**Background**

Server operators replace storage from the front aisle while the machine runs. They need a 2.5-inch U.2 NVMe solid-state drive, 15 mm high, that fits existing carriers and backplanes. We plan 500,000 a year. We are an electronics maker with board assembly and a metal and plastics shop. Outside suppliers cover casting, sheet metal, extrusion, machining, moulding, stamping, finishing and catalogue parts.

**Goals**

- At least 1.6 TB usable, over four PCIe lanes.
- Flash memory stays below 85 °C during sustained writing, in 35 °C air moving at 3 m/s from the far end toward the plug.
- After a sudden supply loss, the drive runs on for 20 ms at 20 W to save data in transit.

**Constraints**

- Envelope to SFF-8201: 69.85 ± 0.25 mm wide, 100.45 mm long at most including the plug, 14.5 to 15.0 mm high.
- M3 mounting holes 14.0 and 90.6 mm from the plug-end datum: four below, 61.72 mm apart across, and two on each side, 3.0 mm above the underside. Screws enter 2.5 mm below or 3.0 mm at the sides. A carrier uses one set or the other.
- Plug to SFF-8639 with 68 contacts. Its tongue is centred 3.5 mm above the underside and 4.8 mm off the middle, with its root 4.6 mm behind the datum. First-mating contacts lead by 0.5 mm.
- Mating force 60 N.
- Supply 12 V, 25 W at most, and 1.5 A at most in any contact.
- Mass 170 g at most.
- Shock of 1,500 g when not running.

**Design reasoning**

Positions are in mm: x from the plug-end datum (negative into the drive), y from the middle, z up from the mounting face.

## What the bay, the plug and the heat demand

- **Heat.** Sixteen flash packages at 0.7 W, three DRAMs at 0.5 W and a 6 W controller make 18.7 W. With 3.3 W for conversion and the rest, I design for 22 W.
- **Mating.** 60 N pushes on the tongue, below the board.
- **Shock.** At 145 g, 1,500 g gives 0.145 × 1,500 × 9.81 = 2,130 N, or 530 N on each of four M3 screws.

## Fitting the memory between plug and lid

**1. One board, with flash on both faces.** Sixteen 128 GB packages give 2,048 GB raw, which leaves spare blocks above 1.6 TB. At a pitch of 20.6 × 13.1, all sixteen on one face would take 4,320 mm² of a board of about 93 × 64. With the controller and DRAM, under 800 mm² of that face would be left, and all the flash heat would go to one half of the case. Two stacked boards would give the area, but the chips between them would face each other and not the case. Eight packages on each face solve both problems.

**2. The board lies above the plug's tongue.** With a 1.6 board centred on the tongue at z 3.5, its underside would be at 2.7. The floor's top is at 1.7, so only 1.0 would remain for 1.3 packages. I put the underside at z 6.0 and bend the contact tails up to it. The board is notched round the plug, 0.4 clear of its back.

**3. A deep tray and a lid, both in aluminium.** A plain box this size has about 19,000 mm² of surface. In 1 mm steel it would weigh 149 g before anything went in, and the board and main chips would take it past 170 g. It would also need added bushes for the threads and blocks to reach the chips. Cast A380 aluminium carries threads, seats and heat blocks in one piece. The tray holds all the mounting holes and locates the board, so the standard positions do not depend on the lid joint.

## Getting 22 W into the air

**4. The lid is sunk into a finned well.** Over the controller, a flat lid resting at z 13.0 would need a pad 3.2 thick. At 3 W/mK over 20 × 20 that costs 16 K at 6 W. The well comes down to z 11.3 there, so the squeezed pad is 1.5 thick and costs 7.5 K. The well is deeper, at z 10.3, over the DRAM and flash. Fifteen lengthwise grooves, 2.2 to 3.2 deep, use the height gained and are open at both ends.

**5. Pads press almost equally on both faces of the board.** All are squeezed by 25%. Each flash bank has the same 36 × 19 pad above and below. The controller and DRAM pads touch about 690 mm² of chip, and one 31 × 21 pad below, 651 mm², pushes back. Pedestals in tray and lid let the pads be cut from 1.5, 2 and 3 sheet.

**6. Some air passes inside.** It enters a 19.7 × 2.2 slot in the far end and leaves through five vents above the plug.

## Holding the drive and taking the plug's push

**7. Four columns do two jobs.** Each takes M3 mounting screws at its foot and an M2 lid screw at its top. The lid screws therefore need no bosses of their own, and the board is cut away at only four places for them.

The side and bottom holes share stations, so their threads cross. From below, about 1.4 of full thread remains before the side hole cuts in. That is about π × 3 × 1.4 × 0.8 = 10.6 mm² in shear, and 530 N gives 50 MPa, against a shear strength of about 185 for A380. Preload adds to this, so the mounting torque must be limited.

**8. The plug pushes on the board mainly through tabs and pegs, not contact tails.** Two 1.5 pegs stand in the board with 0.05 of play each way, so the soldered end tabs take the push first. If the pegs took all 60 N, each would carry 30 N on 1.77 mm², or 17 MPa. The push acts 3.3 below the board's middle, a moment of about 200 N·mm. Heels behind the plug press up on the board, and tabs 5.0 ahead of the heels' rear edge hold the front up with 20 N each.

**9. Contacts in two strip thicknesses.** The 22 wide contacts are 0.3 brass, because they include the supply; the other 46 are 0.2. At 25 W the supply current is 2.1 A, or 0.7 A in each of three contacts. Long blades reach 4.4 along the tongue and short ones 3.9, which gives the 0.5 lead.

**10. Capacitors carry the last writes.** A bank of 1,900 µF at 28 V stores ½ × 0.0019 × 28² = 0.74 J, against 0.4 J for 20 W over 20 ms. The surplus must cover converter losses and the charge that cannot be used; the 26 ms below assumes that 70% is usable. The bank is not in the model yet, nor is a charging limiter: contact P13 mates before the other two and must stay within 1.5 A.

## Making half a million

- **Tray and lid:** die-cast A380. This asks for draft, inside radii and walls of similar thickness. The tray needs one slide, for the end slot. The lid's vents open downward, so they need none. After black coating, the tray's pads, rim and board seats are milled from 0.3 of stock. The bare rim passes heat, and the bare seats earth the board.
- **Board:** ten-layer FR4, reflowed on both faces.
- **Plug body:** moulded in PPS-GF40, which stands the reflow oven, with slides at front and back.
- **Contacts and tabs:** stamped from brass strip. Contacts have gold blades and tinned tails; tabs are tinned. The wide row is filled in two passes and the fine rows in three, so the strip carries them at two or three times the row's pitch.
- **Thermal pads:** cut from filled silicone sheet on steel-rule dies.
- **Bought:** controller, DRAM, flash, capacitors and small circuit parts (these two belong to the board's own layout), four M2 × 4 pan-head screws and four M2 × 5 countersunk screws, all with a locking patch.

## Closing the case without bending the board

1. Press the upper contact row into the plug body, then the key row, then the wide row. The lower rows' tails rise behind the upper row's and would block it. Add the end tabs from below.
2. Solder the chips to both faces of the board, then the plug from below.
3. Stick the upper pads in the lid and the lower pads in the tray.
4. Lower the board over its two pins, with the plug dropping into the open notch. Drive the four board screws slowly.
5. Fit the lid at once and drive its four screws.

## Verdict on each target

| Target | Verdict |
|---|---|
| Envelope | Width 69.85 (± 0.25) and height 14.8 (14.5 to 15.0) met at nominal size; length 100.2 not shown to stay within 100.45, as 0.17 of plug play leaves 0.08 for casting and coating: tray and lid must be shortened |
| Mounting holes | Met in position (14.0 and 90.6 along, 61.72 across, 3.0 up) and entry (tapped 3.5 for 2.5 below, 4.0 for 3.0 at the sides); the two sets cannot be used together at one station |
| Plug position, 68 contacts, 0.5 lead | Count and lead met; position met at nominal size, but pins and pegs allow about 0.17 of play each way, to be tested against the socket |
| 1.6 TB over four lanes | Raw capacity met at 2,048 GB; operation to be tested |
| Flash below 85 °C | To be tested; estimate 78 to 81 °C |
| 20 ms at 20 W | To be tested; estimate 26 ms, or 21 ms with capacitors 20% low; if under 67% is then usable, the bank must grow |
| Mating force 60 N | To be tested; 17 MPa in the pegs if they took it all; the tabs' solder is still to be worked out |
| 12 V, 25 W, 1.5 A a contact | To be tested; designed for 22 W, and 0.7 A a contact at 25 W if three share it evenly; the charging limiter for P13 must still be added |
| Mass 170 g | To be tested; estimate 145 g, with little allowance for pad filler, copper and capacitors; if these add over 25 g, the lid or tray must be thinned |
| 1,500 g shock | To be tested; 50 MPa in the bottom threads before preload, and board bending not yet calculated |

Weak spots that stay open:

- Less effective fins could add 4 K and use up the flash margin; they must then be enlarged before release. In hotter or slower air the drive must slow down.
- With the lid off, the lower pads bow the board by an estimated 0.2 to 0.3 mm. Hence the slow screwdriving and the prompt lid. The strain this puts on the chips' solder needs a sum; too much calls for softer pads.
- The copper between controller, flash and DRAM is not yet laid. It needs the controller's ball layout.

design.py (build123d, millimetres) builds the pieces and their assembly, and ends with product, the parts list, where each made piece names the folder of its shop programs. Its other words: joins: how the copies of a body hold; order: each copy with the way it comes from, and how far; part_of: the larger machine; yearly: how many are made in a year; spec: the ratings, loads, sizes and flows of such a product; tools: tool points with their payload.

FILE: design.py
"""2.5-inch, 15 mm U.2 NVMe solid-state drive.

Drive frame: x along the drive from the plug-end datum, y across from the middle, z up from the mounting pads.
"""
from math import radians, tan

from build123d import *


# Envelope and mounting holes: SFF-8201
WIDTH, HEIGHT = 69.85, 14.8
MOUNT_X, MOUNT_Y, SIDE_HOLE_Z = (-14.0, -90.6), 30.86, 3.0
MOUNT_D, MOUNT_SINK_D = 3.0, 3.2  # M3
MOUNTS = [(x, side * MOUNT_Y) for x in MOUNT_X for side in (1, -1)]

# Blind threads: the length of full thread, and the tap's lead beyond it in pitches
M2_PITCH, M3_PITCH, TAP_LEAD = 0.4, 0.5, 2.5
BOTTOM_TAPPED, SIDE_TAPPED = (full + TAP_LEAD * M3_PITCH for full in (3.5, 4.0))
CASE_TAPPED, BOARD_TAPPED = (full + TAP_LEAD * M2_PITCH for full in (3.8, 3.0))

# Shell; its length, width and corners are those at the rim
SHELL_END, SHELL_L, SHELL_W, RIM_Z = -0.4, 99.5, 69.3, 13.0
SHELL_X = SHELL_END - SHELL_L / 2
DRAFT, CORNER_R, EDGE_R = 1.5, 3.3, 0.7
PAD_W, PAD_RISE, PAD_DRAFT, PAD_CHAMFER = 5.7, 0.3, 1, 0.3  # mounting pads, milled bright after coating
SLOT_W, SLOT_H, SLOT_Z = 19.7, 2.2, 9.1  # at its inner end
NOTCH_GAP, NOTCH_R = 0.25, 0.5
FLOOR, WALL, ROOM_R, ROOT_R = 1.4, 1.5, 2.3, 0.8
FLOOR_Z = PAD_RISE + FLOOR
INNER_DRAFT, BOSS_DRAFT, PEDESTAL_DRAFT = 3, 5, 15
COLUMN_W = 4.6  # the mounting bosses rise to the rim and take the case screws
SCREW_BOSS_W, SEAT_D, SEAT_RISE = 4.8, 4.4, 0.2
PIN_BOSS_W, PIN_D, PIN_H = 3.0, 2.0, 1.6
RELIEF_W, RELIEF_L, RELIEF_DEPTH = 9.0, 5.0, 0.4  # clears the key contacts' tails
STOCK, CORED_D, CORED_DEPTH = 0.3, 2.5, 5.8  # as cast: left where it is milled, and the lead of each bottom hole
CAST_RIM_Z = RIM_Z + STOCK

# Cover: it lies on the shell's rim, bare metal on bare metal, and is sunk over the chips into a well of fins
COVER_INSET, COVER_GAP, COVER_DRAFT = 0.2, 0.25, 5
SKIRT_T, SKIRT_H, LIP_Z = 1.2, 1.5, 6.5
VENT_W, VENT_H, VENT_PITCH, VENTS = 3.5, 3.5, 5.5, 5
WELL_W, WELL_BASE, RAMP_X = 46.6, 1.3, (-44.5, -40.5)
GROOVE_R, GROOVE_PITCH, GROOVES = 0.75, 3.0, 15

# M2 screws, countersunk for the case and pan-headed for the board, and the board's locating pins
SCREW_D, SCREW_CLEAR_D = 2.0, 2.4
CASE_SCREW_L, CASE_HEAD_D, SOCKET_AF, SOCKET_DEPTH, SCREW_SUNK = 5.0, 4.48, 1.3, 0.8, 0.05
BOARD_SCREW_L, PAN_D, PAN_H, PAN_R, CROSS = 4.0, 4.0, 1.6, 0.9, (2.0, 0.5, 1.0)
SEAT_X, SEAT_Y, PIN_X = (-23.0, -75.0), 29.2, (-7.0, -82.5)
SEATS = [(x, side * SEAT_Y) for x in SEAT_X for side in (1, -1)]
PINS = [(x, SEAT_Y) for x in PIN_X]

# Plug: SFF-8639, placed by SFF-8223. Its own origin is the middle of the tongue's root.
PLUG_X, PLUG_Y, PLUG_Z = -4.6, -4.8, 3.5
PLUG_W, PLUG_H, PLUG_BACK = 42.73, 5.4, 2.2
TONGUE_W, TONGUE_T, TONGUE_L, LEAD_IN = 33.43, 1.23, 4.9, 0.3
KEY_W, KEY_RISE, KEY_Y = 5.0, 1.1, 5.08
ARMS_APART, ARM_CHAMFER, ROOT_CHAMFER = 37.2, 0.6, 0.5
# The channels run on through the back wall, for the socket's guide posts lead its face
CHANNELS_APART, CHANNEL_W, CHANNEL_H, CHANNEL_DRAFT = 41.13, 2.7, 2.4, 0.6
FUNNEL_L, FUNNEL_W, FUNNEL_H = 1.4, 0.5, 1.0  # each mouth widens so much outward, and up and down
# At each end a heel with a peg and an ear with a through-hole tab lie against the board (x from, x to, y from, y to)
HEEL, EAR = (-5.7, -1.0, 17.0, 22.5), (-2.8, 1.4, 20.8, 25.6)
PEG_X, PEG_Y, PEG_D, PEG_H = -4.5, 19.3, 1.5, 1.4
TAB_X, TAB_Y, TAB_T, TAB_W, TAB_HEAD_W, TAB_HEAD_H, TAB_PROUD = -0.7, 24.0, 0.4, 2.0, 3.0, 0.8, 0.5

# Contacts: blade, neck and tail widths, and thickness; how far the long and short blades reach
WIDE_T, FINE_T = 0.3, 0.2  # strips; the wide contacts carry the supply
WIDE, FINE = (0.84, 0.65, 0.65, WIDE_T), (0.5, 0.35, 0.35, FINE_T)
LONG, SHORT, NECK_L, TIP_CHAMFER = 4.4, 3.9, 1.6, 0.1
WIDE_PITCH, FINE_PITCH = 1.27, 0.8
COMBS = {WIDE_T: 2, FINE_T: 3}  # a row is filled from the strip in so many passes
FOOT_L, SEAT_PLAY, SEAT_SNUG = 1.5, 0.04, 0.01  # a passage's play across, and in thickness
BARB_L, BARB_FROM, GRIP = 0.6, -1.8, 0.1  # barbs bite into the body by GRIP across
NEAR_RISER, FAR_RISER = -3.0, -5.4  # where the tails turn up to the board
WIDE_PINS = [f"P{n}" for n in range(15, 0, -1)] + [None] * 4 + [f"S{n}" for n in range(7, 0, -1)]
KEY_PINS = [f"E{n}" for n in range(6, 0, -1)]
BACK_PINS = [f"{row}{n}" for row, last, first in (("E", 25, 17), ("S", 28, 8), ("E", 16, 7)) for n in range(last, first - 1, -1)]
FIRST_TO_MATE = "P13 P12 P10 P7 P6 P5 P4 P3 S7 S4 S1 E9 E12 E15 S8 S11 S14 S16 S19 S22 S25 S28 E19 E22".split()

# Board and the chips that the case cools (length, width, height)
BOARD_Z, BOARD_T, BOARD_W, BOARD_R = 6.0, 1.6, 64.0, 1.0
BOARD_TOP = BOARD_Z + BOARD_T
BOARD_REAR, BOARD_ARMS, BOARD_EDGE = -96.5, -3.2, PLUG_X - PLUG_BACK - 0.4
BOARD_GAP_W, COLUMN_GAP_W = PLUG_W + 1.5, 7.0
# Openings (x, y, length, width); of two pins or pegs, one stands in a round hole and one in a slot
PIN_HOLE_D, PEG_HOLE_D, SLOTTED, TAB_HOLE = 2.2, 1.6, 0.6, (TAB_W + 0.5, TAB_T + 0.4)
PIN_HOLES = [(*PINS[0], PIN_HOLE_D, PIN_HOLE_D), (*PINS[1], PIN_HOLE_D + SLOTTED, PIN_HOLE_D)]
PEG_HOLES = [(PLUG_X + PEG_X, PLUG_Y + side * PEG_Y, PEG_HOLE_D, PEG_HOLE_D + more) for side, more in ((1, 0), (-1, SLOTTED))]
TAB_HOLES = [(PLUG_X + TAB_X, PLUG_Y + side * TAB_Y, *TAB_HOLE) for side in (1, -1)]
CONTROLLER, CONTROLLER_AT = (23.0, 23.0, 2.2), (-30.3, -3.0)
DRAM, DRAM_X, DRAM_PITCH = (9.0, 13.0, 1.2), -49.0, 15.1
DRAM_AT = [(DRAM_X, k * DRAM_PITCH) for k in (-1, 0, 1)]
FLASH, FLASH_PITCH = (18.0, 12.0, 1.3), (20.6, 13.1)
BANKS = [(-75.0, side * FLASH_PITCH[1]) for side in (1, -1)]  # four packages a bank, on each face
FLASH_AT = [(x + i * FLASH_PITCH[0] / 2, y + j * FLASH_PITCH[1] / 2) for x, y in BANKS for i in (-1, 1) for j in (-1, 1)]

# Thermal pads (length, width, free thickness)
CONTROLLER_PAD, DRAM_PAD, FLASH_PAD = (20.0, 20.0, 2.0), (8.0, 41.0, 2.0), (36.0, 19.0, 1.5)
BACKING_PAD, BACKING_AT = (31.0, 21.0, 3.0), (-38.0, -2.5)  # under controller and DRAM: it balances the pads above them
SQUEEZED, THERMAL_PAD_R = 0.75, 1.5
CONTROLLER_FACE = BOARD_TOP + CONTROLLER[2] + SQUEEZED * CONTROLLER_PAD[2]
DRAM_FACE = BOARD_TOP + DRAM[2] + SQUEEZED * DRAM_PAD[2]
UPPER_FLASH_FACE = BOARD_TOP + FLASH[2] + SQUEEZED * FLASH_PAD[2]
LOWER_FLASH_FACE = BOARD_Z - FLASH[2] - SQUEEZED * FLASH_PAD[2]
BACKING_FACE = BOARD_Z - SQUEEZED * BACKING_PAD[2]

ON_FLOOR = (Align.CENTER, Align.CENTER, Align.MIN)


def row(pins, pitch, middle=0.0):
    """Each pin's place across the plug."""
    return {pin: middle + (k - (len(pins) - 1) / 2) * pitch for k, pin in enumerate(pins) if pin}


def mating(places, first):
    return {pin: y for pin, y in places.items() if (pin in FIRST_TO_MATE) == first}


# Each kind of contact: section, reach, height of the blade's underside, riser, and its pins
WIDE_Z, KEY_Z, BACK_Z = -TONGUE_T / 2, -TONGUE_T / 2 - KEY_RISE, TONGUE_T / 2 - FINE_T
SOLDER_Z = BOARD_Z - PLUG_Z
CONTACTS = {
    "Long wide contact": (WIDE, LONG, WIDE_Z, FAR_RISER, mating(row(WIDE_PINS, WIDE_PITCH), True)),
    "Short wide contact": (WIDE, SHORT, WIDE_Z, FAR_RISER, mating(row(WIDE_PINS, WIDE_PITCH), False)),
    "Key contact": (FINE, SHORT, KEY_Z, FAR_RISER, row(KEY_PINS, FINE_PITCH, KEY_Y)),
    "Long fine contact": (FINE, LONG, BACK_Z, NEAR_RISER, mating(row(BACK_PINS, FINE_PITCH), True)),
    "Short fine contact": (FINE, SHORT, BACK_Z, NEAR_RISER, mating(row(BACK_PINS, FINE_PITCH), False)),
}


def lugs(places, width, reach, z):
    """Round-ended outlines at height z, from each place out to y = +-reach."""
    with BuildSketch(Plane.XY.offset(z)) as outlines:
        for x, y in places:
            with Locations(Location((x, y), 90 if y > 0 else -90)):
                Circle(width / 2)
                Rectangle(reach - abs(y), width, align=(Align.MIN, Align.CENTER))
    return outlines.sketch


def case_outline(z, inset=0.0, radius=None):
    """The shell's outside at height z, moved in by inset."""
    inset += (RIM_Z - z) * tan(radians(DRAFT))
    with BuildSketch(Plane.XY.offset(z)) as outline:
        with Locations((SHELL_X, 0)):
            RectangleRounded(SHELL_L - 2 * inset, SHELL_W - 2 * inset, radius or CORNER_R - inset)
    return outline.sketch


def pedestal(places, pad, face, root):
    """Blocks that carry a thermal pad at height face and widen toward root."""
    with BuildPart() as blocks:
        with BuildSketch(Plane.XY.offset(face)):
            with Locations(*places):
                RectangleRounded(pad[0], pad[1], THERMAL_PAD_R)
        extrude(amount=root - face, taper=-PEDESTAL_DRAFT)
    return blocks.part


def shell_outside():
    """The shell's outer form as cast, still solid."""
    with BuildPart() as outside:
        extrude(case_outline(CAST_RIM_Z), amount=PAD_RISE - CAST_RIM_Z, taper=DRAFT)
        fillet(outside.edges().group_by(Axis.Z)[0], EDGE_R)
        extrude(lugs(MOUNTS, PAD_W, WIDTH / 2 + STOCK, -STOCK), amount=CAST_RIM_Z + STOCK, taper=-PAD_DRAFT)
        with BuildSketch(Plane.XY.offset(-STOCK)):
            with Locations(*MOUNTS):
                Circle(CORED_D / 2)
        extrude(amount=CORED_DEPTH, taper=BOSS_DRAFT, mode=Mode.SUBTRACT)
    return outside.part


def shell_room():
    """The room inside the shell, round its bosses and pedestals."""
    boss_z = BOARD_Z - SEAT_RISE
    with BuildPart() as room:
        extrude(case_outline(CAST_RIM_Z, WALL, ROOM_R), amount=FLOOR_Z - CAST_RIM_Z, taper=INNER_DRAFT)
        for places, width, top in ((MOUNTS, COLUMN_W, CAST_RIM_Z), (SEATS, SCREW_BOSS_W, boss_z), (PINS, PIN_BOSS_W, boss_z)):
            extrude(lugs(places, width, WIDTH / 2, top), amount=FLOOR_Z - top, taper=-BOSS_DRAFT, mode=Mode.SUBTRACT)
        add(pedestal(BANKS, FLASH_PAD, LOWER_FLASH_FACE, FLOOR_Z), mode=Mode.SUBTRACT)
        add(pedestal([BACKING_AT], BACKING_PAD, BACKING_FACE, FLOOR_Z), mode=Mode.SUBTRACT)
        # Each boss blends into its long wall, and everything into the floor
        straight = SHELL_L / 2 - WALL - ROOM_R - ROOT_R / 2
        at_walls = room.edges().filter_by_position(Axis.X, SHELL_X - straight, SHELL_X + straight).filter_by(
            lambda edge: abs(edge.center().Y) > BOARD_W / 2 and edge.bounding_box().size.Z > FLOOR)
        fillet(at_walls + room.edges().group_by(Axis.Z)[0], ROOT_R)
        for places, d, h in ((SEATS, SEAT_D, SEAT_RISE + STOCK), (PINS, PIN_D, PIN_H)):
            with BuildSketch(Plane.XY.offset(boss_z)):
                with Locations(*places):
                    Circle(d / 2)
            extrude(amount=h, taper=BOSS_DRAFT, mode=Mode.SUBTRACT)
    return room.part


def plug_notch(gap=NOTCH_GAP):
    """The opening for the plug, through the floor and up the end wall."""
    with BuildPart() as notch:
        with BuildSketch(Plane.XY.offset(PAD_RISE)):
            with Locations((0, PLUG_Y)):
                RectangleRounded(2 * (PLUG_BACK - PLUG_X + gap), PLUG_W + 2 * gap, NOTCH_R)
        extrude(amount=CAST_RIM_Z - PAD_RISE, taper=-DRAFT)
    return notch.part


def end_slot(run=0.0):
    """The vent in the far end; run carries it on outside the wall."""
    with BuildPart() as slot:
        with BuildSketch(Plane.YZ.offset(SHELL_END - SHELL_L + WALL + 1)):
            with Locations((0, SLOT_Z)):
                Rectangle(SLOT_W, SLOT_H)
        extrude(amount=-(WALL + 1 + run), taper=-INNER_DRAFT)
    return slot.part


def shell_casting():
    with BuildPart() as casting:
        add(shell_outside())
        add([shell_room(), plug_notch(), end_slot()], mode=Mode.SUBTRACT)
        with BuildSketch(Plane.XY.offset(FLOOR_Z)):
            with Locations((PLUG_X - PLUG_BACK, PLUG_Y + KEY_Y)):
                RectangleRounded(2 * RELIEF_L, RELIEF_W, ROOM_R)
        extrude(amount=-RELIEF_DEPTH, taper=PEDESTAL_DRAFT, mode=Mode.SUBTRACT)
    return casting.part


def make_shell():
    with BuildPart() as shell:
        add(shell_casting())
        # The pads are milled to the standard's envelope, the rim and the board's seats each to one level
        with BuildSketch(Plane.YZ) as envelope:
            Rectangle(WIDTH, RIM_Z, align=(Align.CENTER, Align.MIN))
            chamfer(envelope.vertices().group_by(Axis.Y)[0], PAD_CHAMFER)
        extrude(amount=SHELL_END - SHELL_L, mode=Mode.INTERSECT)
        with Locations(*[(x, y, BOARD_Z) for x, y in SEATS]):
            Cylinder(SEAT_D / 2, STOCK, align=ON_FLOOR, mode=Mode.SUBTRACT)
            Hole(SCREW_D / 2, BOARD_TAPPED)
        with Locations(*[(x, y, RIM_Z) for x, y in MOUNTS]):
            Hole(SCREW_D / 2, CASE_TAPPED)
        for x, y in MOUNTS:
            side = 1 if y > 0 else -1
            with Locations(Plane((x, y, 0), z_dir=(0, 0, -1))):
                CounterSinkHole(MOUNT_D / 2, MOUNT_SINK_D / 2, BOTTOM_TAPPED, 90)
            with Locations(Plane((x, side * WIDTH / 2, SIDE_HOLE_Z), z_dir=(0, side, 0))):
                CounterSinkHole(MOUNT_D / 2, MOUNT_SINK_D / 2, SIDE_TAPPED, 90)
    return shell.part


def cover_lip():
    """Closes the end wall above the plug, and has the air outlets."""
    with BuildPart() as lip:
        extrude(case_outline(RIM_Z, COVER_INSET), amount=LIP_Z - RIM_Z, taper=DRAFT)
        extrude(case_outline(RIM_Z, WALL + COVER_GAP + ROOT_R, ROOM_R), amount=LIP_Z - RIM_Z, taper=-BOSS_DRAFT, mode=Mode.SUBTRACT)
        add(plug_notch(NOTCH_GAP - COVER_GAP), mode=Mode.INTERSECT)
        with BuildSketch(Plane.YZ) as vents:
            with Locations((PLUG_Y, LIP_Z)), GridLocations(VENT_PITCH, 0, VENTS, 1):
                Trapezoid(VENT_W, VENT_H, 90 - BOSS_DRAFT, align=(Align.CENTER, Align.MIN))
            fillet(vents.vertices().group_by(Axis.Y)[-1], ROOT_R)
        extrude(amount=PLUG_X, mode=Mode.SUBTRACT)
    return lip.part


def along_well(section):
    """A section carried from end to end on the well's underside, which rises from the DRAM's pad to the controller's."""
    stations = zip((SHELL_END - SHELL_L, *RAMP_X, SHELL_END), (DRAM_FACE, DRAM_FACE, CONTROLLER_FACE, CONTROLLER_FACE))
    with BuildPart() as run:
        for x, z in stations:
            with BuildSketch(Plane.YZ.offset(x)), Locations((0, z)):
                add(section)
        loft(ruled=True)
    return run.part


def cover_blank():
    """The cover without its grooves."""
    inner = WALL + COVER_GAP
    with BuildSketch() as section:
        Trapezoid(WELL_W, HEIGHT - DRAM_FACE, 90 + COVER_DRAFT, align=(Align.CENTER, Align.MIN))
    with BuildPart() as well:
        extrude(case_outline(RIM_Z, inner, ROOM_R - COVER_GAP), amount=DRAM_FACE - RIM_Z, taper=COVER_DRAFT)
        add(along_well(section.sketch), mode=Mode.INTERSECT)
    # A skirt locates it in the shell and laps the seam between the columns
    with BuildPart() as skirt:
        extrude(case_outline(RIM_Z, inner, ROOM_R - COVER_GAP), amount=-SKIRT_H, taper=COVER_DRAFT)
        extrude(case_outline(RIM_Z, inner + SKIRT_T, ROOT_R), amount=-SKIRT_H, taper=-COVER_DRAFT, mode=Mode.SUBTRACT)
        extrude(lugs(MOUNTS, COLUMN_W + 2 * (ROOT_R + COVER_GAP), WIDTH / 2, RIM_Z), amount=-SKIRT_H, taper=-COVER_DRAFT, mode=Mode.SUBTRACT)
    with BuildPart() as blank:
        extrude(case_outline(RIM_Z, COVER_INSET), amount=HEIGHT - RIM_Z, taper=COVER_DRAFT)
        fillet(blank.edges().group_by(Axis.Z)[-1], EDGE_R)
        add(well.part)
        fillet(blank.edges(Select.LAST).group_by(Axis.Z)[-1].filter_by(Axis.X).filter_by_position(Axis.Y, -WELL_W / 2, WELL_W / 2), ROOT_R)
        for feature in (skirt.part, pedestal(BANKS, FLASH_PAD, UPPER_FLASH_FACE, DRAM_FACE), cover_lip()):
            add(feature)
    return blank.part


def cover_casting():
    """The grooves between the fins are open at both ends, where the fins stand on the rim."""
    with BuildSketch() as section:
        with BuildLine():
            root = CenterArc((0, WELL_BASE + GROOVE_R), GROOVE_R, 180 + COVER_DRAFT, 180 - 2 * COVER_DRAFT)
            flanks = [PolarLine(root @ end, HEIGHT - DRAM_FACE, 90 + lean) for end, lean in ((0, COVER_DRAFT), (1, -COVER_DRAFT))]
            Line(*[flank @ 1 for flank in flanks])
        make_face()
    groove = along_well(section.sketch)
    with BuildPart() as casting:
        add(cover_blank())
        with GridLocations(0, GROOVE_PITCH, 1, GROOVES):
            add(groove, mode=Mode.SUBTRACT)
    return casting.part


def make_cover():
    """Finned lid"""
    with BuildPart() as cover:
        add(cover_casting())
        with Locations(*[(x, y, HEIGHT) for x, y in MOUNTS]):
            CounterSinkHole(SCREW_CLEAR_D / 2, CASE_HEAD_D / 2 + SCREW_SUNK, HEIGHT - RIM_Z, 90)
    return cover.part


def barbs(start, width):
    """Widths along a shank with two barbs, from start toward the end that enters first."""
    crest = width + SEAT_PLAY + GRIP
    return [(start + k * BARB_L, w) for k, w in ((0, width), (0, crest), (1, width), (1, crest), (2, width))]


def plug_blank():
    """The plug's body without its channels and contact seats."""
    with BuildPart() as blank:
        # Back wall and the two guide arms
        with BuildSketch() as plan:
            with Locations((-PLUG_BACK, 0)):
                Rectangle(PLUG_BACK + TONGUE_L, PLUG_W, align=(Align.MIN, Align.CENTER))
            Rectangle(TONGUE_L, ARMS_APART, align=(Align.MIN, Align.CENTER), mode=Mode.SUBTRACT)
            chamfer(plan.vertices().group_by(Axis.X)[-1].sort_by(Axis.Y)[1:3], ARM_CHAMFER)
            chamfer(plan.vertices().group_by(Axis.X)[1], ROOT_CHAMFER)
            fillet(plan.vertices().group_by(Axis.X)[0], LEAD_IN)
        extrude(amount=PLUG_H / 2, both=True)
        # Tongue and key, each with a lead-in
        for y, width, thick in ((0, TONGUE_W, TONGUE_T), (KEY_Y, KEY_W, TONGUE_T + KEY_RISE)):
            with BuildPart() as blade:
                with Locations((0, y, TONGUE_T / 2)):
                    Box(TONGUE_L, width, thick, align=(Align.MIN, Align.CENTER, Align.MAX))
                chamfer(blade.edges().group_by(Axis.X)[-1], LEAD_IN)
        # Heels and ears, their pegs and the slots for the end tabs
        with BuildSketch():
            for x0, x1, y0, y1 in (HEEL, EAR):
                with Locations(((x0 + x1) / 2, 0)), GridLocations(0, y0 + y1, 1, 2):
                    RectangleRounded(x1 - x0, y1 - y0, LEAD_IN)
            with Locations((TAB_X, TAB_Y), (TAB_X, -TAB_Y)):
                Rectangle(TAB_W + SEAT_PLAY, TAB_T + SEAT_PLAY, mode=Mode.SUBTRACT)
        extrude(amount=SOLDER_Z)
        with Locations((PEG_X, PEG_Y, SOLDER_Z), (PEG_X, -PEG_Y, SOLDER_Z)):
            Cylinder(PEG_D / 2, PEG_H, align=ON_FLOOR)
        chamfer(blank.edges().group_by(Axis.Z)[-1], LEAD_IN)
    return blank.part


def guide_channels():
    """The channels that take the socket's guide posts, each with a funnel."""
    with BuildPart() as channels:
        for x in (HEEL[0], TONGUE_L - FUNNEL_L, TONGUE_L):
            draft = x * tan(radians(CHANNEL_DRAFT))
            outward, upward = (FUNNEL_W, FUNNEL_H) if x == TONGUE_L else (draft, draft)
            with BuildSketch(Plane.YZ.offset(x)), Locations((CHANNELS_APART / 2 - CHANNEL_W - draft, 0)):
                Rectangle(CHANNEL_W + draft + outward, CHANNEL_H + 2 * upward, align=(Align.MIN, Align.CENTER))
        loft(ruled=True)
        mirror(about=Plane.XZ)
    return channels.part

def contact_seats(start=-PLUG_BACK, end=LONG):
    """A passage through the back wall and a groove along the tongue for each contact, between two values of x."""
    with BuildPart() as seats:
        for (blade, _, _, thick), reach, z, _, pins in CONTACTS.values():
            low = z if z == BACK_Z else z - SEAT_SNUG  # the play lies over the blade's face
            with Locations(*[(start, y, low) for y in pins.values()]):
                Box(min(end, reach) - start, blade + SEAT_PLAY, thick + SEAT_SNUG, align=(Align.MIN, Align.CENTER, Align.MIN))
    return seats.part


def make_plug_body():
    with BuildPart() as body:
        add(plug_blank())
        add([guide_channels(), contact_seats()], mode=Mode.SUBTRACT)
    return body.part


def contact_outline(kind, tail_end):
    """Half a contact's flat outline, from the end of its tail to its tip."""
    (blade, neck, tail, _), reach = CONTACTS[kind][:2]
    steps = [(tail_end, tail), (-PLUG_BACK, tail), (-PLUG_BACK, blade), *barbs(BARB_FROM, blade), (0, neck), (NECK_L, neck),
             (NECK_L + TIP_CHAMFER, blade), (reach - TIP_CHAMFER, blade), (reach, blade - 2 * TIP_CHAMFER)]
    return [(x, width / 2) for x, width in steps]


def make_contact(kind):
    (*_, thick), reach, z, riser, _ = CONTACTS[kind]
    low, high = z + thick / 2, SOLDER_Z - thick / 2
    with BuildPart() as contact:
        with BuildSketch(Plane.XZ):
            with BuildLine():
                FilletPolyline((reach, low), (riser, low), (riser, high), (riser - FOOT_L, high), radius=1.5 * thick)
                offset(amount=thick / 2, kind=Kind.INTERSECTION)
            make_face()
        extrude(amount=WIDE_PITCH, both=True)
        with BuildSketch():
            half = contact_outline(kind, riser - FOOT_L)
            Polygon(*[(x, -y) for x, y in half], *reversed(half), align=None)
        extrude(amount=PLUG_H, both=True, mode=Mode.INTERSECT)
    return contact.part


def tab_outline():
    """Half an end tab: its head lies under the ear, its barbs in it, and its leg is soldered through the board."""
    tip = SOLDER_Z + BOARD_T + TAB_PROUD
    steps = [(-TAB_HEAD_H, TAB_HEAD_W), (0, TAB_HEAD_W), (0, TAB_W), *barbs(BARB_L, TAB_W), (tip - LEAD_IN, TAB_W), (tip, TAB_W - 2 * LEAD_IN)]
    return [(width / 2, z) for z, width in steps]


def make_end_tab():
    with BuildPart() as tab:
        with BuildSketch(Plane.XZ):
            half = tab_outline()
            Polygon(*half, *[(-x, z) for x, z in reversed(half)], align=None)
        extrude(amount=TAB_T / 2, both=True)
    return tab.part


def board_outline():
    with BuildSketch() as outline:
        with Locations((BOARD_REAR, 0)):
            Rectangle(BOARD_ARMS - BOARD_REAR, BOARD_W, align=(Align.MIN, Align.CENTER))
        with Locations((BOARD_EDGE, PLUG_Y)):
            Rectangle(-BOARD_EDGE, BOARD_GAP_W, align=(Align.MIN, Align.CENTER), mode=Mode.SUBTRACT)
        fillet(outline.vertices(), BOARD_R)
        add(lugs(MOUNTS, COLUMN_GAP_W, WIDTH / 2, 0), mode=Mode.SUBTRACT)
    return outline.sketch


def make_board():
    with BuildPart() as board:
        extrude(board_outline(), amount=BOARD_T)
        with Locations(*SEATS):
            Hole(SCREW_CLEAR_D / 2)
        with BuildSketch():
            for x, y, length, width in PIN_HOLES + PEG_HOLES + TAB_HOLES:
                with Locations((x, y)):
                    if length == width:
                        Circle(width / 2)
                    else:
                        SlotOverall(max(length, width), min(length, width), rotation=90 * (width > length))
        extrude(amount=BOARD_T, mode=Mode.SUBTRACT)
    return board.part


def make_chip(size):
    with BuildPart() as chip:
        Box(*size, align=ON_FLOOR)
    return chip.part


def make_thermal_pad(size):
    with BuildPart() as pad:
        with BuildSketch():
            RectangleRounded(size[0], size[1], THERMAL_PAD_R)
        extrude(amount=size[2])
    return pad.part


def make_board_screw():
    """ISO 7045 M2 x 4."""
    length, width, depth = CROSS
    with BuildPart() as screw:
        Cylinder(PAN_D / 2, PAN_H, align=ON_FLOOR)
        fillet(screw.edges().sort_by(Axis.Z)[-1], PAN_R)
        Cylinder(SCREW_D / 2, BOARD_SCREW_L, align=(Align.CENTER, Align.CENTER, Align.MAX))
        with BuildSketch(Plane.XY.offset(PAN_H)):
            Rectangle(length, width)
            Rectangle(width, length)
        extrude(amount=-depth, mode=Mode.SUBTRACT)
    return screw.part


def make_case_screw():
    """ISO 10642 M2 x 5."""
    with BuildPart() as screw:
        Cylinder(SCREW_D / 2, CASE_SCREW_L, align=(Align.CENTER, Align.CENTER, Align.MAX))
        Cone(SCREW_D / 2, CASE_HEAD_D / 2, (CASE_HEAD_D - SCREW_D) / 2, align=(Align.CENTER, Align.CENTER, Align.MAX))
        with BuildSketch():
            RegularPolygon(SOCKET_AF / 2, 6, major_radius=False)
        extrude(amount=-SOCKET_DEPTH, mode=Mode.SUBTRACT)
    return screw.part


if __name__ == "__main__":
    drive = Location((0, 0, WIDTH / 2), (-90, 0, 0))
    plug = drive * Pos(PLUG_X, PLUG_Y, PLUG_Z)
    turned_over = Rot(180, 0, 0)

    def contacts(kind):
        contact = make_contact(kind)
        return [plug * Pos(0, y, 0) * contact for y in CONTACTS[kind][4].values()]

    tab, flash, dram, flash_pad = make_end_tab(), make_chip(FLASH), make_chip(DRAM), make_thermal_pad(FLASH_PAD)
    board_screw, case_screw = make_board_screw(), make_case_screw()
    assembly = Compound(children=[
        drive * make_shell(),  # Shell-1
        drive * make_cover(),  # Cover-1
        drive * Pos(0, 0, BOARD_Z) * make_board(),  # Board-1
        plug * make_plug_body(),  # Plug body-1
        *contacts("Long wide contact"),  # Long wide contact
        *contacts("Short wide contact"),  # Short wide contact
        *contacts("Key contact"),  # Key contact
        *contacts("Long fine contact"),  # Long fine contact
        *contacts("Short fine contact"),  # Short fine contact
        plug * Pos(TAB_X, TAB_Y, 0) * tab,  # End tab-1
        plug * Pos(TAB_X, -TAB_Y, 0) * tab,  # End tab-2
        drive * Pos(*CONTROLLER_AT, BOARD_TOP) * make_chip(CONTROLLER),  # Controller-1
        *[drive * Pos(x, y, BOARD_TOP) * dram for x, y in DRAM_AT],  # DRAM
        *[drive * Pos(x, y, BOARD_TOP) * flash for x, y in FLASH_AT],  # Flash
        *[drive * Pos(x, y, BOARD_Z) * turned_over * flash for x, y in FLASH_AT],  # Flash
        drive * Pos(*CONTROLLER_AT, CONTROLLER_FACE) * turned_over * make_thermal_pad(CONTROLLER_PAD),  # Controller thermal pad-1
        drive * Pos(DRAM_X, 0, DRAM_FACE) * turned_over * make_thermal_pad(DRAM_PAD),  # DRAM thermal pad-1
        *[drive * Pos(x, y, UPPER_FLASH_FACE) * turned_over * flash_pad for x, y in BANKS],  # Flash thermal pad
        *[drive * Pos(x, y, LOWER_FLASH_FACE) * flash_pad for x, y in BANKS],  # Flash thermal pad
        drive * Pos(*BACKING_AT, BACKING_FACE) * make_thermal_pad(BACKING_PAD),  # Backing thermal pad-1
        *[drive * Pos(x, y, BOARD_TOP) * board_screw for x, y in SEATS],  # Board screw
        *[drive * Pos(x, y, HEIGHT - SCREW_SUNK) * case_screw for x, y in MOUNTS],  # Case screw
    ])


def copies(name, last, first=1):
    return [f"{name}-{n}" for n in range(first, last + 1)]


contact_at = {pin: f"{kind}-{n}" for kind, sizes in CONTACTS.items() for n, pin in enumerate(sizes[4], 1)}
back_row, key_row, wide_row = ([contact_at[pin] for pin in pins if pin] for pins in (BACK_PINS, KEY_PINS, WIDE_PINS))
plug_metal = back_row + key_row + wide_row + copies("End tab", 2)
upper_chips, lower_chips = ["Controller-1", *copies("DRAM", 3), *copies("Flash", 8)], copies("Flash", 16, 9)
upper_pads = ["Controller thermal pad-1", "DRAM thermal pad-1", *copies("Flash thermal pad", 2)]
lower_pads = ["Backing thermal pad-1", *copies("Flash thermal pad", 4, 3)]
ABOVE, BELOW, BEHIND = [0, 1, 0], [0, -1, 0], [-1, 0, 0]

product = {
    "name": "2.5-inch U.2 NVMe solid-state drive",
    "yearly": 500000,
    "part_of": "server",
    "pieces": {
        "Shell": {"folder": "shell", "material": "aluminium A380", "finish": "#2a2a2c paint"},  # its pads and rim are milled bright
        "Cover": {"folder": "cover", "material": "aluminium A380", "finish": "#2a2a2c paint"},  # painted outside only
        # Supply, PCIe and management copper are laid; the buses from the controller to flash and DRAM are not
        "Board": {"folder": "board", "material": "FR4", "finish": "green plastic"},
        "Plug body": {"folder": "plug_body", "material": "PPS-GF40", "finish": "#3c3c3e plastic"},
        # Gold on the blades only, tin on the tails
        **{kind: {"folder": kind.lower().replace(" ", "_"), "material": "brass C260", "finish": "gold"} for kind in CONTACTS},
        "End tab": {"folder": "end_tab", "material": "brass C260", "finish": "tin"},
        "Controller": {"bought": "NVMe SSD controller chip, BGA-484 23 x 23, 6 W", "finish": "black plastic", "grams": 3},
        "DRAM": {"bought": "DDR3L DRAM chip 8 Gb, FBGA-96 9 x 13, 0.5 W", "finish": "black plastic", "grams": 0.3},
        "Flash": {"bought": "3D TLC NAND flash chip 128 GB, BGA-132 12 x 18, 0.7 W", "finish": "black plastic", "grams": 0.6},
        # The pads are of soft ceramic-filled silicone, 3 W/mK, Shore 00 30
        "Controller thermal pad": {"folder": "controller_pad", "material": "silicone", "finish": "#d8a8c0 rubber"},
        "DRAM thermal pad": {"folder": "dram_pad", "material": "silicone", "finish": "#d8a8c0 rubber"},
        "Flash thermal pad": {"folder": "flash_pad", "material": "silicone", "finish": "#d8a8c0 rubber"},
        "Backing thermal pad": {"folder": "backing_pad", "material": "silicone", "finish": "#d8a8c0 rubber"},
        # The screws have a locking patch on the thread
        "Board screw": {"bought": "ISO7045 M2x4", "finish": "zinc steel"},
        "Case screw": {"bought": "ISO10642 M2x5", "finish": "zinc steel"},
    },
    "joins": [
        *[[metal, "Plug body-1", "press"] for metal in plug_metal],
        *[[part, "Board-1", "solder"] for part in plug_metal + upper_chips + lower_chips],
        *[[pad, "Cover-1", "glue"] for pad in upper_pads],
        *[[pad, "Shell-1", "glue"] for pad in lower_pads],
    ],
    "order": [
        {"group": "plug", "steps": [
            {"put": ["Plug body-1"]},
            *[{"put": line[k::COMBS[t]], "from": BEHIND, "travel": 12}
              for line, t in ((back_row, FINE_T), (key_row, FINE_T), (wide_row, WIDE_T)) for k in range(COMBS[t])],
            {"put": copies("End tab", 2), "from": BELOW, "travel": 6}]},
        {"group": "board", "steps": [
            {"put": ["Board-1"]},
            {"put": upper_chips, "from": ABOVE, "travel": 10},
            {"put": lower_chips, "from": BELOW, "travel": 10},
            {"put": ["@plug"], "from": BELOW, "travel": 12}]},
        {"group": "cover", "steps": [
            {"put": ["Cover-1"]},
            {"put": upper_pads, "from": BELOW, "travel": 10}]},
        {"put": ["Shell-1"]},
        {"put": lower_pads, "from": ABOVE, "travel": 15},
        {"put": ["@board"], "from": ABOVE, "travel": 20},
        {"put": copies("Board screw", 4), "from": ABOVE, "travel": 15},
        {"put": ["@cover"], "from": ABOVE, "travel": 15},
        {"put": copies("Case screw", 4), "from": ABOVE, "travel": 15},
    ],
    "spec": {
        "size": [100.2, HEIGHT, WIDTH], "grams": 145, "volts": 12, "watts": 22,
        "amps": {contact_at[pin]: 0.7 for pin in ("P13", "P14", "P15")},
        "loads": [{"on": "Plug body-1", "newtons": 60, "way": BEHIND}],  # mating force
        "mates": [["Shell-1", "drive 2.5"], ["Plug body-1", "SFF-8639 plug"]],
        "swap": {"pull": BEHIND, "grip": "Shell-1", "tools": True},  # it leaves the bay by hand in its carrier, and the carrier by four M3 screws
        "air": {"in": BEHIND, "watts": 22, "rise": 15, "m_s": 3, "inlet": 35},  # the host's air runs along the outside of the case and between the cover's fins, and little through it
    },
}
